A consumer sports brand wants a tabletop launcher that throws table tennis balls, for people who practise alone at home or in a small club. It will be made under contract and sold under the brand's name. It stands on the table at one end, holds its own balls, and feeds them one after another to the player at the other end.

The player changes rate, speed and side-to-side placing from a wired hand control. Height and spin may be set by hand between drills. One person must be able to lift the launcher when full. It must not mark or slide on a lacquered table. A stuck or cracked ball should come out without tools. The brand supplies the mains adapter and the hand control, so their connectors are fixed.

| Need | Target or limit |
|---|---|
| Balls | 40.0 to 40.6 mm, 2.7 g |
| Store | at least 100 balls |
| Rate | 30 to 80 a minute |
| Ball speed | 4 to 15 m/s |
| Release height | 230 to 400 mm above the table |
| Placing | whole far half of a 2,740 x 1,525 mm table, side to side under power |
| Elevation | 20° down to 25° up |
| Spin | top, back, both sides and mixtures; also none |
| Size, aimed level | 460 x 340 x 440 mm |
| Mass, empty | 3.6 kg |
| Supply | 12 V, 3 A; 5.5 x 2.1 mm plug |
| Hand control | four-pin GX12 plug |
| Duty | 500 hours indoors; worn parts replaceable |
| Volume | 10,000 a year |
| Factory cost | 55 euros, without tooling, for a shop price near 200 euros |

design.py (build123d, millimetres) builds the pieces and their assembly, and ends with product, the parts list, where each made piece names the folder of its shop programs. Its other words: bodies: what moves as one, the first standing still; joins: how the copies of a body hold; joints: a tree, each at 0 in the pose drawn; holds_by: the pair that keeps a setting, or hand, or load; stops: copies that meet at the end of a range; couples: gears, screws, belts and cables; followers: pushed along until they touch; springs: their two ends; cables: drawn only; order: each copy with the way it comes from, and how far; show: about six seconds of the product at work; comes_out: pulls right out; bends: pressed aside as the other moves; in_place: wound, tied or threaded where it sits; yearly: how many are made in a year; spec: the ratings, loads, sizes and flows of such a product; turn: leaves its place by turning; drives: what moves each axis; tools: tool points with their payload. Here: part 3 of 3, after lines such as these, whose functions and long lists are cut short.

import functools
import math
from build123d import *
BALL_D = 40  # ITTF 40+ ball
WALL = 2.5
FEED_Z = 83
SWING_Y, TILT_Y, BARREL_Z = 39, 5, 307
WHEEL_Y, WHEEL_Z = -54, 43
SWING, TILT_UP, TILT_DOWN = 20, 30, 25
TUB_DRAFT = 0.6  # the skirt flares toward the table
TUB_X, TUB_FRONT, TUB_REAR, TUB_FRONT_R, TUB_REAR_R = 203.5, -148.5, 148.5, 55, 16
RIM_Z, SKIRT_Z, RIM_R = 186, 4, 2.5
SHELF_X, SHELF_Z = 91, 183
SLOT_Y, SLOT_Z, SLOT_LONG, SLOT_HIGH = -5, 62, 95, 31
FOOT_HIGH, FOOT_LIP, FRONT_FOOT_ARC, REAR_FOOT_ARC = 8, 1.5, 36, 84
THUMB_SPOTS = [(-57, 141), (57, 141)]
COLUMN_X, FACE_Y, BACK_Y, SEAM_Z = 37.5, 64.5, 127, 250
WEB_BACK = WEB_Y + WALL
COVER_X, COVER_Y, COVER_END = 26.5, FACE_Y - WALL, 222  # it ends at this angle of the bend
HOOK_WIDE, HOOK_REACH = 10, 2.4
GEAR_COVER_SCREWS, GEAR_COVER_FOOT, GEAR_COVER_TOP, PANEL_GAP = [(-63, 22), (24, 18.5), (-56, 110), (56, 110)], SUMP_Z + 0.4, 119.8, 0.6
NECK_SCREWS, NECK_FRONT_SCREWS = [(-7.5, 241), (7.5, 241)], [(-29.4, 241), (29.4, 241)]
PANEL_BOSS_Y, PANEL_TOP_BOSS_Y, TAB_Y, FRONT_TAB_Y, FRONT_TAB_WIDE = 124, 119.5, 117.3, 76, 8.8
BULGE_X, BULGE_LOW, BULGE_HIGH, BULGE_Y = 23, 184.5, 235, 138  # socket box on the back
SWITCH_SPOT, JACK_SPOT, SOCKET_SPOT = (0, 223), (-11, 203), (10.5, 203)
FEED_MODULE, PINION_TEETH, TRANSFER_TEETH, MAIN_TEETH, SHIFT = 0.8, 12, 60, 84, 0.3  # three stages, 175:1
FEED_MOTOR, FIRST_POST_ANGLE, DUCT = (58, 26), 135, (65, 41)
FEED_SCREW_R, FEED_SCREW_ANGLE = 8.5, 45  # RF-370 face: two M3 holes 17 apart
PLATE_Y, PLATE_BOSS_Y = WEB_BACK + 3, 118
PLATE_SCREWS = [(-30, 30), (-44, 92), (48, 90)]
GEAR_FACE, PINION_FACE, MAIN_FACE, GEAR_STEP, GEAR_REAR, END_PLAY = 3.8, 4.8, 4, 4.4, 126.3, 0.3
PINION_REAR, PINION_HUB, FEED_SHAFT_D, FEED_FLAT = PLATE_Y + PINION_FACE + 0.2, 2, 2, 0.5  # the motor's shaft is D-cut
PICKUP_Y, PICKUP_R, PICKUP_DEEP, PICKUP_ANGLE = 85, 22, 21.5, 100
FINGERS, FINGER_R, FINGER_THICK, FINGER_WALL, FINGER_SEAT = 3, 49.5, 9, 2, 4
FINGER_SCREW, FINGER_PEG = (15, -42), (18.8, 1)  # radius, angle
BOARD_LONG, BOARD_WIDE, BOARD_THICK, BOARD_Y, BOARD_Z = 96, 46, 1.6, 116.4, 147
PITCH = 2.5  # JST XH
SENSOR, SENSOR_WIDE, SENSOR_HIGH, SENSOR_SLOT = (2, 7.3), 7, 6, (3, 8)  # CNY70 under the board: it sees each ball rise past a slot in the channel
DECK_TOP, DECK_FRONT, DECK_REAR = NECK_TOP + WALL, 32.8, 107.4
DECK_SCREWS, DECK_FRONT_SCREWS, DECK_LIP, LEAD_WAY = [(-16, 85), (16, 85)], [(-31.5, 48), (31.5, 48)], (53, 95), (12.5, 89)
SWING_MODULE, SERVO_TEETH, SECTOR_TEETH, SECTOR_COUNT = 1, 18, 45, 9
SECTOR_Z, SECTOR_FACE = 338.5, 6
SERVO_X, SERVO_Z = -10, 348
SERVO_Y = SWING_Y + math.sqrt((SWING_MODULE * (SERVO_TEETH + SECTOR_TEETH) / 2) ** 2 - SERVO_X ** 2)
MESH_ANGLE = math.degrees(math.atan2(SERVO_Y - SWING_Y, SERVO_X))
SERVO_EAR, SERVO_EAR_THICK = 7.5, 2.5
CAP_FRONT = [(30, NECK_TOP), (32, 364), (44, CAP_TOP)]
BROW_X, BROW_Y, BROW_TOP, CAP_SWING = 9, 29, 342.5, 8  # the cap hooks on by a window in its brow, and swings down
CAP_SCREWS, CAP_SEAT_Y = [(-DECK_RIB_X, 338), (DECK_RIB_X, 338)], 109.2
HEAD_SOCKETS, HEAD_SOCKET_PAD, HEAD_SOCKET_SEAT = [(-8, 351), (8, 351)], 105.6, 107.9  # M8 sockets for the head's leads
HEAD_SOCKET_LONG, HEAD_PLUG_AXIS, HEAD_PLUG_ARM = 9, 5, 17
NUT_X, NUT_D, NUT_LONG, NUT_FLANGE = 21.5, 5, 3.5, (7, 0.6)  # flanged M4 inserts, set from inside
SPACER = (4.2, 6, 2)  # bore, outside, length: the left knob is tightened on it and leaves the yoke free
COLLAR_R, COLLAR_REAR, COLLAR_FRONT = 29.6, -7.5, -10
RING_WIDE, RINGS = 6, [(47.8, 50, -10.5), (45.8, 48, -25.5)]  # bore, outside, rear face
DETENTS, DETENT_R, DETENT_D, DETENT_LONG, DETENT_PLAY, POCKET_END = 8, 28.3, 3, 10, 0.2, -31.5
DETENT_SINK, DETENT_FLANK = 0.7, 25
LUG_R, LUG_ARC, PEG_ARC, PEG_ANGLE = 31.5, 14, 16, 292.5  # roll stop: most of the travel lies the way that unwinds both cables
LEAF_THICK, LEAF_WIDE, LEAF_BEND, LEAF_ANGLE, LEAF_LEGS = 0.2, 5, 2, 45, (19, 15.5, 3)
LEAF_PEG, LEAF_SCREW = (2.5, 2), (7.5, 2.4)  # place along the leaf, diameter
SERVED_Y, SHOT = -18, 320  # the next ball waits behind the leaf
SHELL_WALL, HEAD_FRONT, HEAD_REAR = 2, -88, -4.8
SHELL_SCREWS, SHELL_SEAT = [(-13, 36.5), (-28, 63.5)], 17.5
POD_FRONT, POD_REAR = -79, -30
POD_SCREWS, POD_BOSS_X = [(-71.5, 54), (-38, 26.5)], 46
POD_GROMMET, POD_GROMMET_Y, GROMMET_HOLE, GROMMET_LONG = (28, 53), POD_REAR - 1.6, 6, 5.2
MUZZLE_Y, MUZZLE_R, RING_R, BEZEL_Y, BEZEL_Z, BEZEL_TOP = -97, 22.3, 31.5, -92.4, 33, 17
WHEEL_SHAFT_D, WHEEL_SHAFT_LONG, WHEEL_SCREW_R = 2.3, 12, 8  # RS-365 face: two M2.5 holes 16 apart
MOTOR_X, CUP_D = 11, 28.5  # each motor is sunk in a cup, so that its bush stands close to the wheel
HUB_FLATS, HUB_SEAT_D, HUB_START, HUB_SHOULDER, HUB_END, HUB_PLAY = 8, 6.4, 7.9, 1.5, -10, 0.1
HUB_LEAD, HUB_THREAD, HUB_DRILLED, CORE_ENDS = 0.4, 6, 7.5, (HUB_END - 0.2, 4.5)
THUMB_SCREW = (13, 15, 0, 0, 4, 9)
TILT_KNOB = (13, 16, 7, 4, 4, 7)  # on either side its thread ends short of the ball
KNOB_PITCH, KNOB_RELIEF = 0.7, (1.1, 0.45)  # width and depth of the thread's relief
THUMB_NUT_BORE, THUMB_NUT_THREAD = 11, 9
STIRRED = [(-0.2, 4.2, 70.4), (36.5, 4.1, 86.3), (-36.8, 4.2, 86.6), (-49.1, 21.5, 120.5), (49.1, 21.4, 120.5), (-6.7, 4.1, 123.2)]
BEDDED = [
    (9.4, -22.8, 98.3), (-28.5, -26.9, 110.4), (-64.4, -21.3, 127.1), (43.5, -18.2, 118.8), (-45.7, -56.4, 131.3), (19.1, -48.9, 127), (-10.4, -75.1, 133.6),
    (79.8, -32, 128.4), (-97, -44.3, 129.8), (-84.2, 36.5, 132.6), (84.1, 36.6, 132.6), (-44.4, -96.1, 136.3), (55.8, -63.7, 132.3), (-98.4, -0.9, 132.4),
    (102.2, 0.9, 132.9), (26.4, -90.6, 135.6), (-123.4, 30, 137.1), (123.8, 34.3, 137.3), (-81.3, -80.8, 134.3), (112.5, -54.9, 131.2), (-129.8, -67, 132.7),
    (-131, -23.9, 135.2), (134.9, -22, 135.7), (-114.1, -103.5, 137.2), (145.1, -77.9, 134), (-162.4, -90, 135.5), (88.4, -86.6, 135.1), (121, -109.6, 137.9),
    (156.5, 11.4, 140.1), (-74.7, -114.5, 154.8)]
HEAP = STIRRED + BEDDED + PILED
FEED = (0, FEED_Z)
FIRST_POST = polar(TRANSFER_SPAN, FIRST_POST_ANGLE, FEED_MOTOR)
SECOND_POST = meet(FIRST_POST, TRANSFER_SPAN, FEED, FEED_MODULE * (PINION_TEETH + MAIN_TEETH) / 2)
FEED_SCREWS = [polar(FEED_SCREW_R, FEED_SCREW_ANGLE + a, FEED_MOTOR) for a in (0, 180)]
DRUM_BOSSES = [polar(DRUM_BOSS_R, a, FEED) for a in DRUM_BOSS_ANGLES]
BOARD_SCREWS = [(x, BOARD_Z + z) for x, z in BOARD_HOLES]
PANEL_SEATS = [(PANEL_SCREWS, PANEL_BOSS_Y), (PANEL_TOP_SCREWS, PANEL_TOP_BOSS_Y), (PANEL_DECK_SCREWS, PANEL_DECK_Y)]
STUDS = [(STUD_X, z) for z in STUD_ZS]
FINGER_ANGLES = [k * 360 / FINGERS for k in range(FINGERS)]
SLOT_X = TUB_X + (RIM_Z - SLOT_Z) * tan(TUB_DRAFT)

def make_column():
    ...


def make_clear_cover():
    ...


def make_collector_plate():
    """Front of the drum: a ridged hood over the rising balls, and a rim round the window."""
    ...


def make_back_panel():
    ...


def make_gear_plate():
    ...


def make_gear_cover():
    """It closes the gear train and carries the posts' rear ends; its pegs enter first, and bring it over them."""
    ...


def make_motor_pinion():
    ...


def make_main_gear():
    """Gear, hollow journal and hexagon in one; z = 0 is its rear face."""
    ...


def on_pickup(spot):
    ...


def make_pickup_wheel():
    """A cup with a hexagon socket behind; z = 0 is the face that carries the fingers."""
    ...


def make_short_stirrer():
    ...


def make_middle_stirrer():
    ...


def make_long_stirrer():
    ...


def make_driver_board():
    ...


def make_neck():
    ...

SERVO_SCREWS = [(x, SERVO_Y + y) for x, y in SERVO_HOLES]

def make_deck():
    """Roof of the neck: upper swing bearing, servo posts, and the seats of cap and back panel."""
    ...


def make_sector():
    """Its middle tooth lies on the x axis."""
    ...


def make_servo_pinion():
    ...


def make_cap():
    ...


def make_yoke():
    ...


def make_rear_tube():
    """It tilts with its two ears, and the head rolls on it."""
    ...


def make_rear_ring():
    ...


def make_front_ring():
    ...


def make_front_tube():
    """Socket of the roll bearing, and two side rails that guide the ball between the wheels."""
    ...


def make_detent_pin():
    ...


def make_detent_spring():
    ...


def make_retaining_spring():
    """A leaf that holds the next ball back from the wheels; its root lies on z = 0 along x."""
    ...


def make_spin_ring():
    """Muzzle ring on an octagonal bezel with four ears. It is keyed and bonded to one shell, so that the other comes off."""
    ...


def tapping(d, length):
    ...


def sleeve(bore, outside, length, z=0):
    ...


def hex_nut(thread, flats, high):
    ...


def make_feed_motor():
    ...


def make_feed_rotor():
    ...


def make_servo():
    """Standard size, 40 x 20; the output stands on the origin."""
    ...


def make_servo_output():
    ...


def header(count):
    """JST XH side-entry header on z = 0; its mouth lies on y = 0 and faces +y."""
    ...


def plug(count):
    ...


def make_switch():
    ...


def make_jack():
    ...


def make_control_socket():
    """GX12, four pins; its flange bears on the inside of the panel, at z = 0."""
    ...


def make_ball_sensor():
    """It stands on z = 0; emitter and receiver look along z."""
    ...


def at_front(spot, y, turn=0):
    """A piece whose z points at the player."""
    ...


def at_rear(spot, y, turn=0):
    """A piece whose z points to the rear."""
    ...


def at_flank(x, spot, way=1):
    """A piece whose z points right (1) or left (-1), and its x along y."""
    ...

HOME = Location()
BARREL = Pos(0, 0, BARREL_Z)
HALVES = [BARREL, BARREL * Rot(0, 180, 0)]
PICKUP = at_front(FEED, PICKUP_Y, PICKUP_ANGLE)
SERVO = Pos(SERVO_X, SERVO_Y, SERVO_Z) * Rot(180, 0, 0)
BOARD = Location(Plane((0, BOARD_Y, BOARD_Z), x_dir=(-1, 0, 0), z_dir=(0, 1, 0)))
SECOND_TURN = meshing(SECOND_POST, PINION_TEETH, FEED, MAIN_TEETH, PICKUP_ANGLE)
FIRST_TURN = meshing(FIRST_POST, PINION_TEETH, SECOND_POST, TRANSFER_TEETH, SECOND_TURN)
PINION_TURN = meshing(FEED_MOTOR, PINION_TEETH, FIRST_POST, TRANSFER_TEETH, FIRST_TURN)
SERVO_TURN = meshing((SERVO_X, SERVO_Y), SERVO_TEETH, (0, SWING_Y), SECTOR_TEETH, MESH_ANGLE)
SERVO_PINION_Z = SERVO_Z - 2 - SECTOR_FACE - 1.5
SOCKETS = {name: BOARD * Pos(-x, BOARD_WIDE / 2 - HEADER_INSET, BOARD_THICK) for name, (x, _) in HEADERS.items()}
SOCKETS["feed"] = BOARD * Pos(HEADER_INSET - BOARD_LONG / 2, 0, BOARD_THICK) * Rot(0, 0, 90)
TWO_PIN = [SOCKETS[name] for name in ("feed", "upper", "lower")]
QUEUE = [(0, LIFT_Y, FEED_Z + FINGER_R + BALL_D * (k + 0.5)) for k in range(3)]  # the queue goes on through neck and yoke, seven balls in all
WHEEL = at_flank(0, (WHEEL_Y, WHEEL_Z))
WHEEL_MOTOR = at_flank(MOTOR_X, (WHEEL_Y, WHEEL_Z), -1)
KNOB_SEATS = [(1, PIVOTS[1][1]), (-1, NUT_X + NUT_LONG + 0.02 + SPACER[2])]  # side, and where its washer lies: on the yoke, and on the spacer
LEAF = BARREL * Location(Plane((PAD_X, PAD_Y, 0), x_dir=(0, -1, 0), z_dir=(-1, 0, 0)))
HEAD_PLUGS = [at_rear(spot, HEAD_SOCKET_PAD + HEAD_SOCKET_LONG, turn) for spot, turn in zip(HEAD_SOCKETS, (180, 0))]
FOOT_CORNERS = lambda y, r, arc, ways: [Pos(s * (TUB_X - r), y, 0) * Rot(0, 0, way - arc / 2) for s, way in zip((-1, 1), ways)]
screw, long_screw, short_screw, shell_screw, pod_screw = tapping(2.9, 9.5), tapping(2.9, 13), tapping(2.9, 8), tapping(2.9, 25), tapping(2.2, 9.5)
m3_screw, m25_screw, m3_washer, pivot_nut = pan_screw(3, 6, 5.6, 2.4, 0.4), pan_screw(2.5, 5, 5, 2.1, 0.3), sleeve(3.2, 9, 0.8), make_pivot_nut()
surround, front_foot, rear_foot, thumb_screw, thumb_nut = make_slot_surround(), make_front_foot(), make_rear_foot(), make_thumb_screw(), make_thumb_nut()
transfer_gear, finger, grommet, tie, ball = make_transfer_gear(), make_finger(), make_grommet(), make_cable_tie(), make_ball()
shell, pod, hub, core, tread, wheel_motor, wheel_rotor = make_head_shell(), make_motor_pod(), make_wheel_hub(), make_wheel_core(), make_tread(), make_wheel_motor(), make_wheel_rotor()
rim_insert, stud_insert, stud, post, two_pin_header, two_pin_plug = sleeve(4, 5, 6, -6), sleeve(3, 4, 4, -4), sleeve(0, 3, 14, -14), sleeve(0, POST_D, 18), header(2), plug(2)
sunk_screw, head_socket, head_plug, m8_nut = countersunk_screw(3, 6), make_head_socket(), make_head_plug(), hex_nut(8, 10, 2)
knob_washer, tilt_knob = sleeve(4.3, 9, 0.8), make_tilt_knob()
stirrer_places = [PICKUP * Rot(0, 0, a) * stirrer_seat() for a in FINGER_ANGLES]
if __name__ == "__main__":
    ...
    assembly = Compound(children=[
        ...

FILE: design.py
        *[Rot(0, 0, turn) * Pos(SLOT_X, way * SLOT_Y, SLOT_Z) * Rot(0, -TUB_DRAFT, 0) * at_flank(0, (0, 0)) * surround for turn, way in ((0, 1), (180, -1))],  # Slot surround
        *[place * front_foot for place in FOOT_CORNERS(TUB_FRONT + TUB_FRONT_R, TUB_FRONT_R, FRONT_FOOT_ARC, (225, 315))],  # Front foot
        *[place * rear_foot for place in FOOT_CORNERS(TUB_REAR - TUB_REAR_R, TUB_REAR_R, REAR_FOOT_ARC, (135, 45))],  # Rear foot
        *[Pos(*spot, SHELF_Z) * rim_insert for spot in THUMB_SPOTS],  # Rim insert
        *[Pos(*spot, RIM_Z - 0.1) * thumb_screw for spot in THUMB_SPOTS],  # Thumb screw
        HOME * make_column(),  # Column-1
        HOME * make_clear_cover(),  # Clear cover-1
        *[at_front(spot, FACE_Y) * stud_insert for spot in STUDS],  # Stud insert
        *[at_front(spot, FACE_Y - 9.5) * stud for spot in STUDS],  # Stud
        *[at_front(spot, COVER_Y) * thumb_nut for spot in STUDS],  # Thumb nut
        HOME * make_collector_plate(),  # Collector plate-1
        *[at_front(spot, COVER_Y) * screw for spot in DRUM_BOSSES],  # Collector screw
        HOME * make_gear_plate(),  # Gear plate-1
        *[at_rear(spot, PLATE_BOSS_Y + 2) * screw for spot in PLATE_SCREWS],  # Plate screw
        *[at_rear(spot, WEB_BACK + 0.1) * post for spot in (FIRST_POST, SECOND_POST)],  # Gear post
        at_rear(FEED_MOTOR, WEB_BACK, FEED_SCREW_ANGLE) * make_feed_motor(),  # Feed motor-1
        at_rear(FEED_MOTOR, WEB_BACK, PINION_TURN) * make_feed_rotor(),  # Feed rotor-1
        *[at_rear(spot, PLATE_Y) * sunk_screw for spot in FEED_SCREWS],  # Feed motor screw
        at_front(FEED_MOTOR, PINION_REAR, PINION_TURN) * make_motor_pinion(),  # Motor pinion-1
        at_front(FIRST_POST, GEAR_REAR - GEAR_STEP, FIRST_TURN) * transfer_gear,  # Transfer gear-1
        at_front(SECOND_POST, GEAR_REAR, SECOND_TURN) * transfer_gear,  # Transfer gear-2
        at_front(FEED, GEAR_REAR, PICKUP_ANGLE) * make_main_gear(),  # Main gear-1
        HOME * make_gear_cover(),  # Gear cover-1
        *[at_rear(spot, PANEL_BOSS_Y + WALL) * screw for spot in GEAR_COVER_SCREWS],  # Gear cover screw
        PICKUP * make_pickup_wheel(),  # Pickup wheel-1
        PICKUP * long_screw,  # Pickup screw-1
        *[PICKUP * Rot(0, 0, a) * finger for a in FINGER_ANGLES],  # Finger
        *[PICKUP * Pos(*spot, FINGER_SEAT) * long_screw for spot in on_pickup(FINGER_SCREW)],  # Finger screw
        stirrer_places[0] * make_short_stirrer(),  # Short stirrer-1
        stirrer_places[1] * make_middle_stirrer(),  # Middle stirrer-1
        stirrer_places[2] * make_long_stirrer(),  # Long stirrer-1
        BOARD * make_driver_board(),  # Driver board-1
        at_front((SENSOR[0], BOARD_Z + SENSOR[1]), BOARD_Y) * make_ball_sensor(),  # Ball sensor-1
        *[at_rear(spot, BOARD_Y + BOARD_THICK) * short_screw for spot in BOARD_SCREWS],  # Board screw
        *[place * two_pin_header for place in TWO_PIN],  # Power header
        *[place * two_pin_plug for place in TWO_PIN],  # Power plug
        SOCKETS["servo"] * header(3),  # Servo header-1
        SOCKETS["servo"] * plug(3),  # Servo plug-1
        SOCKETS["control"] * header(4),  # Control header-1
        SOCKETS["control"] * plug(4),  # Control plug-1
        SOCKETS["supply"] * header(5),  # Supply header-1
        SOCKETS["supply"] * plug(5),  # Supply plug-1
        HOME * make_back_panel(),  # Back panel-1
        *[at_rear(spot, y + WALL) * screw for spots, y in PANEL_SEATS for spot in spots],  # Panel screw
        at_rear(SWITCH_SPOT, BULGE_Y) * make_switch(),  # Power switch-1
        at_rear(JACK_SPOT, BULGE_Y) * make_jack(),  # Power jack-1
        at_front(JACK_SPOT, BULGE_Y - 2) * m8_nut,  # Jack nut-1
        at_rear(SOCKET_SPOT, BULGE_Y - 2) * make_control_socket(),  # Control socket-1
        at_rear(SOCKET_SPOT, BULGE_Y) * hex_nut(12, 14, 2.5),  # Socket nut-1
        HOME * make_neck(),  # Neck-1
        *[at_rear(spot, y + WALL) * screw for spots, y in ((NECK_SCREWS, TAB_Y), (NECK_FRONT_SCREWS, FRONT_TAB_Y)) for spot in spots],  # Neck screw
        HOME * make_deck(),  # Deck-1
        *[Pos(*spot, DECK_TOP) * screw for spot in DECK_SCREWS + DECK_FRONT_SCREWS],  # Deck screw
        SERVO * make_servo(),  # Servo-1
        SERVO * Rot(0, 0, -SERVO_TURN) * make_servo_output(),  # Servo output-1
        *[Pos(*spot, SERVO_Z + SERVO_EAR + SERVO_EAR_THICK) * screw for spot in SERVO_SCREWS],  # Servo screw
        Pos(SERVO_X, SERVO_Y, SERVO_PINION_Z) * Rot(0, 0, SERVO_TURN) * make_servo_pinion(),  # Servo pinion-1
        Pos(SERVO_X, SERVO_Y, SERVO_PINION_Z + 2) * Rot(180, 0, 0) * m3_screw,  # Pinion screw-1
        HOME * make_cap(),  # Cap-1
        *[at_rear(spot, CAP_SEAT_Y) * screw for spot in CAP_SCREWS],  # Cap screw
        *[at_rear(spot, HEAD_SOCKET_PAD) * head_socket for spot in HEAD_SOCKETS],  # Head socket
        *[at_rear(spot, HEAD_SOCKET_SEAT) * m8_nut for spot in HEAD_SOCKETS],  # Head socket nut
        *[place * head_plug for place in HEAD_PLUGS],  # Head plug
        BARREL * make_yoke(),  # Yoke-1
        Pos(0, SWING_Y, SECTOR_Z) * Rot(0, 0, MESH_ANGLE) * make_sector(),  # Sector-1
        Pos(0, SWING_Y, SECTOR_Z + SECTOR_FACE) * m3_washer,  # Sector washer-1
        Pos(0, SWING_Y, SECTOR_Z + SECTOR_FACE + 0.8) * screw,  # Sector screw-1
        BARREL * make_rear_tube(),  # Rear tube-1
        *[BARREL * at_flank(s * NUT_X, (TILT_Y, 0), -s) * pivot_nut for s in (-1, 1)],  # Pivot nut
        BARREL * at_flank(-NUT_X - NUT_LONG - 0.02, (TILT_Y, 0), -1) * sleeve(*SPACER),  # Pivot spacer-1
        *[BARREL * at_flank(s * x, (TILT_Y, 0), s) * knob_washer for s, x in KNOB_SEATS],  # Knob washer
        *[BARREL * at_flank(s * (x + 0.8), (TILT_Y, 0), s) * tilt_knob for s, x in KNOB_SEATS],  # Tilt knob
        BARREL * make_front_tube(),  # Front tube-1
        BARREL * at_front((0, 0), RINGS[0][2]) * make_rear_ring(),  # Rear ring-1
        BARREL * at_front((0, 0), RINGS[1][2]) * make_front_ring(),  # Front ring-1
        BARREL * at_front((DETENT_R, 0), COLLAR_FRONT + DETENT_SINK) * make_detent_pin(),  # Detent pin-1
        BARREL * at_rear((DETENT_R, 0), POCKET_END) * make_detent_spring(),  # Detent spring-1
        LEAF * make_retaining_spring(),  # Retaining spring-1
        LEAF * Pos(LEAF_SCREW[0], 0, LEAF_THICK) * tapping(2.2, 4.5),  # Leaf screw-1
        *[half * shell for half in HALVES],  # Head shell
        *[half * at_flank(SHELL_SEAT, (y, -z)) * shell_screw for half in HALVES for y, z in SHELL_SCREWS],  # Shell screw
        *[half * pod for half in HALVES],  # Motor pod
        *[half * at_flank(POD_BOSS_X + SHELL_WALL, spot) * pod_screw for half in HALVES for spot in POD_SCREWS],  # Pod screw
        *[half * at_rear(POD_GROMMET, POD_GROMMET_Y) * grommet for half in HALVES],  # Pod grommet
        *[half * at_front(POD_GROMMET, POD_GROMMET_Y - GROMMET_LONG / 2, 90) * tie for half in HALVES],  # Pod tie
        BARREL * make_spin_ring(),  # Spin ring-1
        *[half * WHEEL_MOTOR * wheel_motor for half in HALVES],  # Wheel motor
        *[half * WHEEL_MOTOR * wheel_rotor for half in HALVES],  # Wheel rotor
        *[half * WHEEL_MOTOR * Pos(s * WHEEL_SCREW_R, 0, SHELL_WALL) * m25_screw for half in HALVES for s in (-1, 1)],  # Wheel motor screw
        *[half * WHEEL * hub for half in HALVES],  # Wheel hub
        *[half * WHEEL * core for half in HALVES],  # Wheel core
        *[half * WHEEL * tread for half in HALVES],  # Tread
        *[half * WHEEL * Pos(0, 0, CORE_ENDS[0] - 0.8) * m3_washer for half in HALVES],  # Wheel washer
        *[half * WHEEL * Pos(0, 0, CORE_ENDS[0] - 0.8) * Rot(180, 0, 0) * m3_screw for half in HALVES],  # Wheel screw
        *[Pos(*spot) * ball for spot in QUEUE],  # Queued ball
        Pos(0, SERVED_Y, BARREL_Z) * ball,  # Served ball-1
        *[Pos(*spot) * ball for spot in HEAP],  # Ball
    ])


# ================================================================ product
def made(name, material, finish="black plastic", **more):
    return {name: {"folder": name.lower().replace(" ", "_"), "material": material, "finish": finish, **more}}


def bought(part, *names, **more):
    return {name: {"bought": part, **more} for name in names}


def copies(name, count, first=1):
    return [f"{name}-{k}" for k in range(first, first + count)]


def thread(male, d, pitch, start, end):
    return {"male": male, "d": d, "pitch": pitch, "from": list(start), "to": list(end)}


def put(names, way=None, travel=40):
    return {"put": [names] if isinstance(names, str) else names, **({"from": list(way), "travel": travel} if way else {})}


def spot_of(place, x=0, y=0, z=0):
    return [round(v, 2) for v in (place * Pos(x, y, z)).position]


def hinge(name, on, moves, at, axis, **more):
    return {"name": name, "type": "hinge", "on": on, "moves": moves, "at": list(at), "axis": list(axis), **more}


UP, DOWN, AHEAD, BEHIND, LEFT, RIGHT = (0, 0, 1), (0, 0, -1), (0, -1, 0), (0, 1, 0), (-1, 0, 0), (1, 0, 0)
FEED_MOTOR_NAME, WHEEL_MOTOR_NAME = "DC motor RF-370 12 V 5600 rpm 3 W, D-cut shaft", "DC motor RS-365 12 V 8500 rpm 10 W"

SERVO_NAME = "standard servo 40 x 20, 5 V, 0.3 N m"
ROLL_AHEAD = PEG_ANGLE - (LUG_ARC + PEG_ARC) / 2
ROLL_BACK = ROLL_AHEAD + LUG_ARC + PEG_ARC - 360
knob_thread = lambda sizes: [thread(True, sizes[4], KNOB_PITCH, (0, 0, -KNOB_RELIEF[0]), (0, 0, -sizes[5]))]
motor_holes = lambda r, d, pitch: [thread(False, d, pitch, (s * r, 0, 0), (s * r, 0, -4)) for s in (-1, 1)]


def head_half(k, outward, inward):
    """A head shell with its motor and wheel."""
    # The tread is not pushed on but foamed round its core in a mould, and the hub is pressed on with the shaft's far end supported
    return [{"group": f"wheel {k}", "steps": [put(f"Wheel core-{k}"), put(f"Tread-{k}", inward)]},
            {"group": f"motor {k}", "steps": [put([f"Wheel motor-{k}", f"Wheel rotor-{k}"]), put(f"Wheel hub-{k}", inward)]},
            {"group": f"half {k}", "steps": [put(f"Head shell-{k}"), put(f"@motor {k}", outward, 60), put(copies("Wheel motor screw", 2, 2 * k - 1), inward),
                                             put(f"@wheel {k}", inward), put(f"Wheel washer-{k}", inward), put(f"Wheel screw-{k}", inward),
                                             put(f"Pod grommet-{k}", outward), {"put": [f"Pod tie-{k}"], "in_place": "tied"}]}]


def drop(k, spot):
    """A ball comes in over the front rim, under the head; the rearmost ones slant in past the column."""
    _, y, z = spot
    slant = 0 if y < 30 else 0.5
    return {"put": [f"Ball-{k}"], "path": [[0, -slant, round(RIM_Z + BALL_D / 2 + 2 - z, 1)], [0, 2 * TUB_FRONT, 0]]}


def plug_end(name, across=0):
    return ["frame", spot_of(SOCKETS[name], across, 2.5, 3), list(RIGHT if name == "feed" else UP)]


def riser(name, s):
    """From a wheel's plug up beside the channel, through the open notches of neck and deck, to its socket in the cap."""
    x, z = HEAD_SOCKETS[s > 0]
    return [plug_end(name), ["frame", [s * 29, 116, 215], UP], ["frame", [s * 29, 113, 252], UP], ["frame", [s * 17, 104, 300], [-s * 0.35, -0.3, 1]], ["frame", [x, 92.5, 333], [0, -0.2, 1]],
            ["frame", [x, HEAD_SOCKET_PAD - 6, z], BEHIND]]


def head_lead(k, way):
    return ["frame", spot_of(HEAD_PLUGS[k], HEAD_PLUG_ARM, 0, HEAD_PLUG_AXIS), way]


def cores(colours, d, step, through):
    """Wires that run side by side, a step apart."""
    shifted = lambda at, k: [round(v + (k - (len(colours) - 1) / 2) * s, 2) for v, s in zip(at, step)]
    return [{"d": d, "finish": f"{colour} rubber", "through": [[body, shifted(at, k), way] for body, at, way in through]} for k, colour in enumerate(colours)]


def into_pod(half, s):
    x, z = POD_GROMMET
    return [["head", spot_of(half, x, POD_REAR + 3, z), AHEAD], ["head", spot_of(half, x, POD_REAR - 7, z), AHEAD], ["head", spot_of(half, x + 10, WHEEL_Y + 11, z + 2.5), [s, -0.1, 0]],
            ["head", spot_of(half, MOTOR_X + 36, WHEEL_Y + 9, z + 1), [s * 0.3, -1, 0]], ["head", spot_of(half, MOTOR_X + 35.5, WHEEL_Y + 1.4, WHEEL_Z + 10.5), [-s * 0.2, -1, 0]]]


def serve(k, swing):
    """The head swings to its place while the feed lifts one ball; then the wheels throw the foremost."""
    running = lambda turns: {"feed": turns * 360 / FINGERS, "upper wheel": turns * 1440, "lower wheel": turns * 720}
    return [{"move": {"swing": swing, **running(k - 0.25)}, "seconds": 1.05, "steady": True}, {"move": {"shot": SHOT, **running(k)}, "seconds": 0.35, "steady": True},
            {"move": {"shot": 0}, "seconds": 0.02, "steady": True}]


product = {
    "name": "Table tennis ball launcher",
    "yearly": 10000,
    "pieces": {
        **made("Tub", "ABS"), **made("Slot surround", "ABS"), **made("Front foot", "rubber", "black rubber"), **made("Rear foot", "rubber", "black rubber"),
        **made("Column", "ABS"), **made("Back panel", "ABS"), **made("Clear cover", "PC", "clear"), **made("Collector plate", "ABS"), **made("Gear plate", "ABS"), **made("Gear cover", "ABS"),
        **made("Motor pinion", "PA6", "white plastic"), **made("Transfer gear", "acetal (POM)", "white plastic"), **made("Main gear", "acetal (POM)", "white plastic"),
        **made("Pickup wheel", "acetal (POM)"), **made("Finger", "PA6", "white plastic"),
        **made("Short stirrer", "stainless steel 304", "stainless steel", flexible=True), **made("Middle stirrer", "stainless steel 304", "stainless steel", flexible=True), **made("Long stirrer", "stainless steel 304", "stainless steel", flexible=True),
        **made("Driver board", "FR4", "green plastic"),
        **made("Neck", "ABS"), **made("Deck", "ABS"), **made("Cap", "ABS"), **made("Yoke", "ABS"),
        **made("Sector", "acetal (POM)", "white plastic"), **made("Servo pinion", "PA6", "white plastic"),
        **made("Rear tube", "ABS"), **made("Front tube", "ABS"), **made("Rear ring", "PTFE", "white plastic"), **made("Front ring", "PTFE", "white plastic"),
        **made("Detent pin", "acetal (POM)", "white plastic"), **made("Detent spring", "spring steel", "steel"),
        **made("Retaining spring", "stainless spring steel 301", "stainless steel", flexible=True),
        **made("Head shell", "ABS"), **made("Motor pod", "ABS"), **made("Spin ring", "ABS"),
        **made("Wheel hub", "brass C360", "brass", threads=[thread(False, 3, 0.5, (0, 0, HUB_END), (0, 0, HUB_END + HUB_THREAD))]),
        **made("Wheel core", "PA6", "white plastic"), **made("Tread", "foam", "#e8641e rubber"),  # microcellular polyurethane, about 1 MPa
        **made("Thumb screw", "brass C360", "nickel", threads=knob_thread(THUMB_SCREW)), **made("Tilt knob", "brass C360", "nickel", threads=knob_thread(TILT_KNOB)),
        **made("Thumb nut", "brass C360", "nickel", threads=[thread(False, 3, 0.5, (0, 0, 0), (0, 0, THUMB_NUT_THREAD))]),
        **bought("TAPPING 2.9x9.5", "Collector screw", "Plate screw", "Gear cover screw", "Panel screw", "Neck screw", "Deck screw", "Servo screw", "Cap screw", "Sector screw"),
        **bought("TAPPING 2.9x13", "Pickup screw", "Finger screw"), **bought("TAPPING 2.9x8", "Board screw"), **bought("TAPPING 2.9x25", "Shell screw"), **bought("TAPPING 2.2x9.5", "Pod screw"),
        **bought("TAPPING 2.2x4.5", "Leaf screw"),
        # The bought machine screws and studs have a locking patch on their threads
        **bought("ISO7045 M3x6", "Pinion screw", "Wheel screw"), **bought("ISO10642 M3x6", "Feed motor screw"), **bought("ISO7045 M2.5x5", "Wheel motor screw"),
        **bought("flanged heat-set insert M4, knurled", "Pivot nut", material="brass", finish="brass", grams=0.4, threads=[thread(False, 4, 0.7, (0, 0, NUT_FLANGE[1]), (0, 0, -NUT_LONG))]),
        **bought("spacer 4.2 x 6 x 2", "Pivot spacer", material="brass", finish="nickel", grams=0.25), **bought("ISO7089 M4", "Knob washer"),
        **bought("wide washer ISO 7093 M3", "Sector washer", "Wheel washer", material="steel", finish="zinc steel", grams=0.3),
        **bought("INSERT M4x6", "Rim insert"), **bought("INSERT M3x4", "Stud insert"), **bought("ROD M3x14", "Stud"), **bought("ISO2338 3x18", "Gear post"),
        **bought(FEED_MOTOR_NAME, "Feed motor", material="steel", finish="zinc steel", grams=51, threads=motor_holes(FEED_SCREW_R, 3, 0.5)), **bought(FEED_MOTOR_NAME, "Feed rotor", material="steel", finish="steel", grams=1),
        **bought(WHEEL_MOTOR_NAME, "Wheel motor", material="steel", finish="zinc steel", grams=58, threads=motor_holes(WHEEL_SCREW_R, 2.5, 0.45)), **bought(WHEEL_MOTOR_NAME, "Wheel rotor", material="steel", finish="steel", grams=1.6),
        **bought(SERVO_NAME, "Servo", material="ABS", finish="dark grey plastic", grams=36), **bought(SERVO_NAME, "Servo output", material="brass", finish="brass", grams=2, threads=[thread(False, 3, 0.5, (0, 0, 5.5), (0, 0, -0.5))]),
        **bought("rubber grommet 3 x 6", "Pod grommet", material="rubber", finish="black rubber", grams=0.2),
        **bought("cable tie 2.5 x 100", "Pod tie", material="PA6", finish="white plastic", grams=0.1),
        **bought("JST XH header S2B-XH-A, 3 A", "Power header", material="PA6", finish="white plastic", grams=0.3), **bought("JST XH plug XHP-2", "Power plug", material="PA6", finish="white plastic", grams=0.2),
        **bought("JST XH header S3B-XH-A, 3 A", "Servo header", material="PA6", finish="white plastic", grams=0.4), **bought("JST XH plug XHP-3", "Servo plug", material="PA6", finish="white plastic", grams=0.3),
        **bought("JST XH header S4B-XH-A, 3 A", "Control header", material="PA6", finish="white plastic", grams=0.5), **bought("JST XH plug XHP-4", "Control plug", material="PA6", finish="white plastic", grams=0.4),
        **bought("JST XH header S5B-XH-A, 3 A", "Supply header", material="PA6", finish="white plastic", grams=0.6), **bought("JST XH plug XHP-5", "Supply plug", material="PA6", finish="white plastic", grams=0.5),
        **bought("SWITCH rocker", "Power switch"), **bought("JACK 5.5x2.1", "Power jack"),
        **bought("CNY70 reflective infrared sensor", "Ball sensor", material="PC", finish="black plastic", grams=0.7),
        **bought("M8 3-pin panel socket, 3 A", "Head socket", material="brass", finish="nickel", grams=3, threads=[thread(True, 8, 1, (0, 0, 0), (0, 0, HEAD_SOCKET_LONG))]),
        **bought("M8 3-pin angled snap plug, 3 A", "Head plug", material="TPU", finish="black rubber", grams=2),
        **bought("panel nut M8x1", "Jack nut", "Head socket nut", material="brass", finish="nickel", grams=0.6, threads=[thread(False, 8, 1, (0, 0, 0), (0, 0, 2))]),
        **bought("GX12 4-pin panel socket", "Control socket", material="zinc", finish="nickel", grams=6, threads=[thread(True, 12, 1, (0, 0, 0), (0, 0, 10))]),
        **bought("panel nut M12x1", "Socket nut", material="brass", finish="nickel", grams=1.2, threads=[thread(False, 12, 1, (0, 0, 0), (0, 0, 2.5))]),
        **bought("table tennis ball 40+", "Queued ball", "Served ball", "Ball", material="ABS", finish="white plastic", grams=2.7, prop=True),
    },
    "bodies": {
        "frame": ["Tub-1"],
        "pickup": ["Main gear-1", "Pickup wheel-1", "Pickup screw-1", *copies("Finger", 3), *copies("Finger screw", 3), "Short stirrer-1", "Middle stirrer-1", "Long stirrer-1"],
        "second transfer": ["Transfer gear-2"], "first transfer": ["Transfer gear-1"], "feed rotor": ["Feed rotor-1", "Motor pinion-1"],
        "servo output": ["Servo output-1", "Servo pinion-1", "Pinion screw-1"],
        "yoke": ["Yoke-1", "Sector-1", "Sector washer-1", "Sector screw-1"],
        "rear tube": ["Rear tube-1", *copies("Pivot nut", 2), "Pivot spacer-1", *copies("Knob washer", 2), *copies("Tilt knob", 2)],  # the right knob turns back to free the tilt and forward to clamp it
        "head": [*copies("Head shell", 2), "Front tube-1", "Rear ring-1", "Front ring-1", "Detent spring-1", "Retaining spring-1", "Leaf screw-1", *copies("Shell screw", 4), *copies("Motor pod", 2), *copies("Pod screw", 4),
                 *copies("Pod grommet", 2), *copies("Pod tie", 2), "Spin ring-1", *copies("Wheel motor", 2), *copies("Wheel motor screw", 4)],
        "detent": ["Detent pin-1"], "served ball": ["Served ball-1"],
        **{body: [f"{name}-{k}" for name in ("Wheel rotor", "Wheel hub", "Wheel core", "Tread", "Wheel washer", "Wheel screw")] for k, body in ((1, "upper wheel"), (2, "lower wheel"))},
    },
    "joins": [
        *[[name, "Tub-1", "snap"] for name in copies("Slot surround", 2)],
        *[[name, "Tub-1", "glue"] for name in copies("Front foot", 2) + copies("Rear foot", 2)],
        *[[name, "Tub-1", "press"] for name in copies("Rim insert", 2)],  # knurled inserts, here, in the column and in the ears, are set hot
        *[[name, "Column-1", "press"] for name in copies("Stud insert", 2)],
        *[[name, "Rear tube-1", "press"] for name in copies("Pivot nut", 2)],
        *[[name, "Gear plate-1", "press"] for name in copies("Gear post", 2)],
        ["Motor pinion-1", "Feed rotor-1", "press"], ["Power switch-1", "Back panel-1", "snap"],
        *[[f"{size} stirrer-1", f"Finger-{k}", "press"] for k, size in enumerate(("Short", "Middle", "Long"), 1)],  # each coil is twisted on its peg, which is the larger by the grip
        *[[name, "Driver board-1", "solder"] for name in copies("Power header", 3) + ["Servo header-1", "Control header-1", "Supply header-1", "Ball sensor-1"]],
        *[[name, name.replace("plug", "header"), "press"] for name in copies("Power plug", 3) + ["Servo plug-1", "Control plug-1", "Supply plug-1"]],  # they hold by their contacts and a detent, and pull out by hand
        *[[f"Head plug-{k}", f"Head socket-{k}", "press"] for k in (1, 2)],  # likewise, by their snap rings
        *[[f"Pod grommet-{k}", f"Head shell-{k}", "press"] for k in (1, 2)],  # each slides into a slot that the pod closes
        *[[f"Queued ball-{k + 1}", f"Queued ball-{k}", "rests"] for k in (1, 2)],
        *[[name, "Tub-1", "rests"] for name in copies("Ball", len(BEDDED), len(STIRRED) + 1)],
        *[[f"Ball-{i}", f"Ball-{k}", "rests"] for i, a in enumerate(HEAP, 1) for k, b in enumerate(HEAP[:i - 1], 1) if i > len(STIRRED) and math.dist(a, b) < BALL_D + 0.15],
        ["Spin ring-1", "Head shell-1", "glue"],
        *[join for k in (1, 2) for join in ([f"Wheel hub-{k}", f"Wheel rotor-{k}", "press"], [f"Tread-{k}", f"Wheel core-{k}", "overmould"])],
    ],
    "joints": [
        hinge("feed", "frame", "pickup", (0, PICKUP_Y, FEED_Z), AHEAD),
        hinge("second transfer", "frame", "second transfer", (SECOND_POST[0], PLATE_Y + 8, SECOND_POST[1]), AHEAD),
        hinge("first transfer", "frame", "first transfer", (FIRST_POST[0], PLATE_Y + 4, FIRST_POST[1]), AHEAD),
        hinge("feed rotor", "frame", "feed rotor", (FEED_MOTOR[0], WEB_BACK, FEED_MOTOR[1]), AHEAD),
        hinge("swing", "frame", "yoke", (0, SWING_Y, BARREL_Z), UP, range=[-SWING, SWING]),  # the neck's cheeks stop it a degree further
        hinge("servo", "frame", "servo output", (SERVO_X, SERVO_Y, SERVO_Z), UP),
        hinge("tilt", "yoke", "rear tube", (0, TILT_Y, BARREL_Z), LEFT, range=[-TILT_DOWN, TILT_UP], holds_by=["Rear tube-1", "Yoke-1"]),
        hinge("roll", "rear tube", "head", (0, -20, BARREL_Z), AHEAD, range=[ROLL_BACK, ROLL_AHEAD], holds_by=["Detent pin-1", "Rear tube-1"]),
        {"name": "detent", "type": "slide", "on": "head", "moves": "detent", "at": [DETENT_R, -12, BARREL_Z], "axis": list(AHEAD), "range": [0, DETENT_SINK + 0.1]},
        hinge("upper wheel", "head", "upper wheel", (0, WHEEL_Y, BARREL_Z + WHEEL_Z), LEFT),
        hinge("lower wheel", "head", "lower wheel", (0, WHEEL_Y, BARREL_Z - WHEEL_Z), RIGHT),
        {"name": "shot", "type": "slide", "on": "head", "moves": "served ball", "at": [0, SERVED_Y, BARREL_Z], "axis": list(AHEAD), "range": [0, SHOT], "comes_out": True, "holds_by": "load"},
    ],
    "bends": [["Retaining spring-1", "Served ball-1"]],
    "stops": [
        *[{"joint": "tilt", "at": angle, "between": ["Rear tube-1", "Yoke-1"]} for angle in (-TILT_DOWN, TILT_UP)],
        *[{"joint": "roll", "at": angle, "between": ["Front tube-1", "Rear tube-1"]} for angle in (ROLL_BACK, ROLL_AHEAD)],
    ],
    "couples": [
        {"follows": "second transfer", "drive": "feed", "ratio": -MAIN_TEETH / PINION_TEETH, "between": ["Transfer gear-2", "Main gear-1"]},
        {"follows": "first transfer", "drive": "second transfer", "ratio": -TRANSFER_TEETH / PINION_TEETH, "between": ["Transfer gear-1", "Transfer gear-2"]},
        {"follows": "feed rotor", "drive": "first transfer", "ratio": -TRANSFER_TEETH / PINION_TEETH, "between": ["Motor pinion-1", "Transfer gear-1"]},
        {"follows": "servo", "drive": "swing", "ratio": -SECTOR_TEETH / SERVO_TEETH, "between": ["Servo pinion-1", "Sector-1"]},
    ],
    "followers": [{"joint": "detent", "between": ["Detent pin-1", "Rear tube-1"], "toward": -1}],
    "springs": [{"copy": "Detent spring-1", "from": ["head", [DETENT_R, POCKET_END, BARREL_Z]], "to": ["detent", [DETENT_R, COLLAR_FRONT + DETENT_SINK - DETENT_LONG, BARREL_Z]]}],
    "drives": [
        {"joint": "feed", "by": ["Feed motor-1", "Feed rotor-1"], "rated": 0.32, "peak": 1.1, "speed": 180},
        {"joint": "swing", "by": ["Servo-1", "Servo output-1"], "rated": 0.25, "peak": 0.65, "speed": 90},
        {"joint": "upper wheel", "by": ["Wheel motor-1", "Wheel rotor-1"], "rated": 0.01, "peak": 0.013, "speed": 42000},
        {"joint": "lower wheel", "by": ["Wheel motor-2", "Wheel rotor-2"], "rated": 0.01, "peak": 0.013, "speed": 42000},
    ],
    "tools": [{"on": "Spin ring-1", "at": [0, MUZZLE_Y, BARREL_Z], "payload_kg": 0.0027}],
    # 12 V, 3 A: mains adapter (left out) -> power jack -> rocker switch, which cuts every drive -> supply plug -> fuse F1.
    # 5 V, 2 A: step-down converter U1, for the controller U2, the servo and the hand control.
    # Feed motor: bridge U3, limited to 0.5 A, by the feed plug; shunt R3 tells U2 of a jam, which backs the feed up to eight times and then stops every motor.
    # Ball sensor U6, on the board: U2 pulses its emitter and reads each ball that rises past it. That ball pushes the foremost out, so U2 counts the shots and swings between them.
    # Wheel motors: bridges U4 and U5, limited to 1.1 A each, and to 0.7 A while the servo moves, by two risers to the cap's sockets, and two plugged loops to the pods.
    # Swing servo, with its own potentiometer: pulses from U2 by the three-core lead. Hand control with its stop key (left out): serial line by the four-pin socket.
    # The leads of the back panel lie in loops, so that it can be held 90 away while they are plugged in.
    # Risers and loops to the pods have two cores each, and the control lead four, in one sheath
    "cables": [
        *[{"d": 3, "finish": "black rubber", "through": riser(name, s)} for name, s in (("upper", -1), ("lower", 1))],
        {"d": 3, "finish": "black rubber", "through": [head_lead(0, LEFT), ["frame", [-88, 92, 374], [-0.5, -1, 0.35]], ["frame", [-80, 52, 388], [1, -0.9, 0.15]],
                                                       ["head", [-17, 8, 395], [1, -0.6, -0.05]], ["head", [21, -12, 380], [0.5, -0.3, -1]], *into_pod(HALVES[0], 1)]},
        {"d": 3, "finish": "black rubber", "through": [head_lead(1, RIGHT), ["frame", [78, 108, 336], [0.8, -0.6, -0.5]], ["frame", [97, 64, 293], [-0.2, -0.6, -1]],
                                                       ["head", [54, 27, 250], [-1, -0.4, -0.5]], ["head", [0, 8, 238], [-1, -0.4, 0.1]], *into_pod(HALVES[1], -1)]},
        *cores(("orange", "red", "brown"), 1.2, (0.9, 0.9, 0), [
            plug_end("servo"), ["frame", [-27, 120, 222], [-0.1, 0, 1]], ["frame", [-29, 118, 252], UP], ["frame", [-14, 110, 300], [0.4, -0.3, 1]], ["frame", [0, 94, 333], UP],
            ["frame", [-8, 90, 370], [-1, -0.1, 0.6]], ["frame", [-27, 78, 380], [-0.2, -1, 0]], ["frame", [-20, SERVO_Y, 380], RIGHT]]),
        *cores(("black", "red"), 1.3, (1.4, 0, 1.4), [
            plug_end("feed"), ["frame", [67, 120, 130], DOWN], ["frame", [67, 120, 54], DOWN], ["frame", [DUCT[0] + 0.5, 109, DUCT[1]], AHEAD], ["frame", [DUCT[0], 86, DUCT[1]], AHEAD],
            ["frame", [58, 76.5, 34], [-0.7, -0.1, -0.7]]]),
        {"d": 3, "finish": "grey rubber", "through": [plug_end("control"), ["frame", [-17, 113, 208], [-0.3, 0, 1]], ["frame", [2, 113, 231], RIGHT], ["frame", [22, 113, 214], DOWN],
                                                      ["frame", [SOCKET_SPOT[0], BULGE_Y - 9, SOCKET_SPOT[1]], BEHIND]]},
        {"d": 1.6, "finish": "red rubber", "through": [["frame", [JACK_SPOT[0], BULGE_Y - 13, JACK_SPOT[1] + 2], AHEAD], ["frame", [-9, 114, 214], UP], ["frame", [-3, BULGE_Y - 17, SWITCH_SPOT[1]], BEHIND]]},
        {"d": 1.6, "finish": "red rubber", "through": [["frame", [3, BULGE_Y - 17, SWITCH_SPOT[1]], AHEAD], ["frame", [18, 117, 226], RIGHT], ["frame", [29, 104, 226], AHEAD], ["frame", [29, 84, 211], DOWN],
                                                       ["frame", [29, 104, 195], BEHIND], ["frame", [20, 118, 189], [-1, 0.3, -0.7]], [*plug_end("supply", PITCH)[:2], DOWN]]},
        {"d": 1.6, "finish": "black rubber", "through": [["frame", [JACK_SPOT[0], BULGE_Y - 13, JACK_SPOT[1] - 2], AHEAD], ["frame", [-21, 117, 204], LEFT], ["frame", [-29, 104, 210], AHEAD], ["frame", [-29, 86, 199], DOWN],
                                                         ["frame", [-29, 104, 188], BEHIND], ["frame", [-19, 113.5, 186], RIGHT], ["frame", [4, 115, 184], RIGHT], [*plug_end("supply", -PITCH)[:2], DOWN]]},
    ],
    "order": [
        {"group": "gear plate", "steps": [put("Gear plate-1"), put(copies("Gear post", 2), BEHIND), put(["Feed motor-1", "Feed rotor-1"], AHEAD), put(copies("Feed motor screw", 2), BEHIND), put("Motor pinion-1", BEHIND)]},
        {"group": "pickup", "steps": [put("Pickup wheel-1"), put(copies("Finger", 3), AHEAD), put(copies("Finger screw", 3), AHEAD)]},
        {"group": "board", "steps": [put("Driver board-1"), put(copies("Power header", 3) + ["Servo header-1", "Control header-1", "Supply header-1"], BEHIND), put("Ball sensor-1", AHEAD)]},
        {"group": "servo", "steps": [put(["Servo-1", "Servo output-1"]), put("Servo pinion-1", DOWN), put("Pinion screw-1", DOWN)]},
        {"group": "panel", "steps": [put("Back panel-1"), put("Power jack-1", BEHIND), put("Jack nut-1", AHEAD), put("Control socket-1", AHEAD), put("Socket nut-1", BEHIND), put("Power switch-1", BEHIND)]},
        {"group": "cap", "steps": [put("Cap-1"), put(copies("Head socket", 2), AHEAD, 20), put(copies("Head socket nut", 2), BEHIND)]},
        {"group": "ears", "steps": [put("Rear tube-1"), put("Pivot nut-1", RIGHT, 10), put("Pivot nut-2", LEFT, 10)]},
        {"group": "tubes", "steps": [put("Front tube-1"), put("Retaining spring-1", LEFT), put("Leaf screw-1", LEFT), put("Front ring-1", BEHIND), put("Rear ring-1", BEHIND),
                                     put("Detent spring-1", BEHIND), put("Detent pin-1", BEHIND), put("@ears", BEHIND)]},
        *head_half(1, RIGHT, LEFT), *head_half(2, LEFT, RIGHT),
        {"group": "head", "steps": [put("@half 1"), put("@tubes", LEFT, 80), put("@half 2", LEFT, 80), put(copies("Shell screw", 2), RIGHT), put(copies("Shell screw", 2, 3), LEFT), put("Spin ring-1", AHEAD),
                                    put("Motor pod-1", RIGHT), put(copies("Pod screw", 2), RIGHT), put("Motor pod-2", LEFT), put(copies("Pod screw", 2, 3), LEFT), put("Served ball-1", BEHIND, 60)]},
        {"group": "column", "steps": [
            put("Column-1"), put(copies("Stud insert", 2), AHEAD), put(copies("Stud", 2), AHEAD),
            put("@gear plate", BEHIND, 60), put(copies("Plate screw", 3), BEHIND), put("Transfer gear-1", BEHIND), put("Transfer gear-2", BEHIND), put("Main gear-1", BEHIND, 50),
            put("Gear cover-1", BEHIND), put(copies("Gear cover screw", 4), BEHIND),
            put("@pickup", AHEAD, 60), put("Pickup screw-1", AHEAD),
            *[{"put": [f"{size} stirrer-1"], "in_place": "opened"} for size in ("Short", "Middle", "Long")],  # twisted on their pegs
            put("Collector plate-1", AHEAD), put(copies("Collector screw", len(DRUM_BOSSES)), AHEAD),
            put("@board", BEHIND), put(copies("Board screw", 4), BEHIND),
            {"put": ["Power plug-1"], "path": [[6, 0, 0], [0, 20, 0]]},
            put("Neck-1", UP), put(copies("Neck screw", 4), BEHIND, 60), put("Yoke-1", UP, 60), put("Deck-1", UP), put(copies("Deck screw", 4), UP),
            put("Sector-1", UP), put("Sector washer-1", UP), put("Sector screw-1", UP), put("@servo", UP), put(copies("Servo screw", 4), UP),
            {"put": ["@cap"], "turn": {"at": [0, *CAP_FRONT[0]], "axis": list(RIGHT), "angle": CAP_SWING}, "path": [[0, -2.5, 0], [0, 0, 70]]}, put(copies("Cap screw", 2), BEHIND),
            # The leads of servo and cap are laid in from behind; the panel is held beside the column for its own two
            {"put": ["Servo plug-1", "Power plug-2", "Power plug-3", "Supply plug-1", "Control plug-1"], "path": [[0, 0, 6], [0, 20, 0]]},
            put("@panel", BEHIND), put(copies("Panel screw", 6), BEHIND),
            put("@head", AHEAD), put("Pivot spacer-1", LEFT), put("Knob washer-2", LEFT), put("Tilt knob-2", LEFT), put("Knob washer-1", RIGHT), put("Tilt knob-1", RIGHT), put(copies("Head plug", 2), BEHIND),
            {"put": ["Queued ball-3"], "path": [[0, 0, -BALL_D], [0, -60, 0]]}, put("Queued ball-2", AHEAD, 60), put("Queued ball-1", AHEAD, 60),
            {"put": ["Clear cover-1"], "path": [[HOOK_REACH, 0, 0], [0, -20, 0]]}, put(copies("Thumb nut", 2), AHEAD)]},
        put("Tub-1"), put(copies("Rim insert", 2), UP), put(copies("Front foot", 2) + copies("Rear foot", 2), DOWN), put("Slot surround-1", RIGHT), put("Slot surround-2", LEFT),
        put("@column", UP, 190), put(copies("Thumb screw", 2), UP), *[drop(k, spot) for k, spot in sorted(enumerate(HEAP, 1), key=lambda item: item[1][2])],
    ],
    "show": [
        {"move": {"tilt": 12, "roll": 45}, "seconds": 1},
        *serve(1, SWING), *serve(2, -SWING), *serve(3, 0),
        {"move": {"tilt": 0, "roll": 0}, "seconds": 1},
    ],
    "spec": {"size": [410, 300, 395], "grams": 3200, "volts": 12, "watts": 36},
}
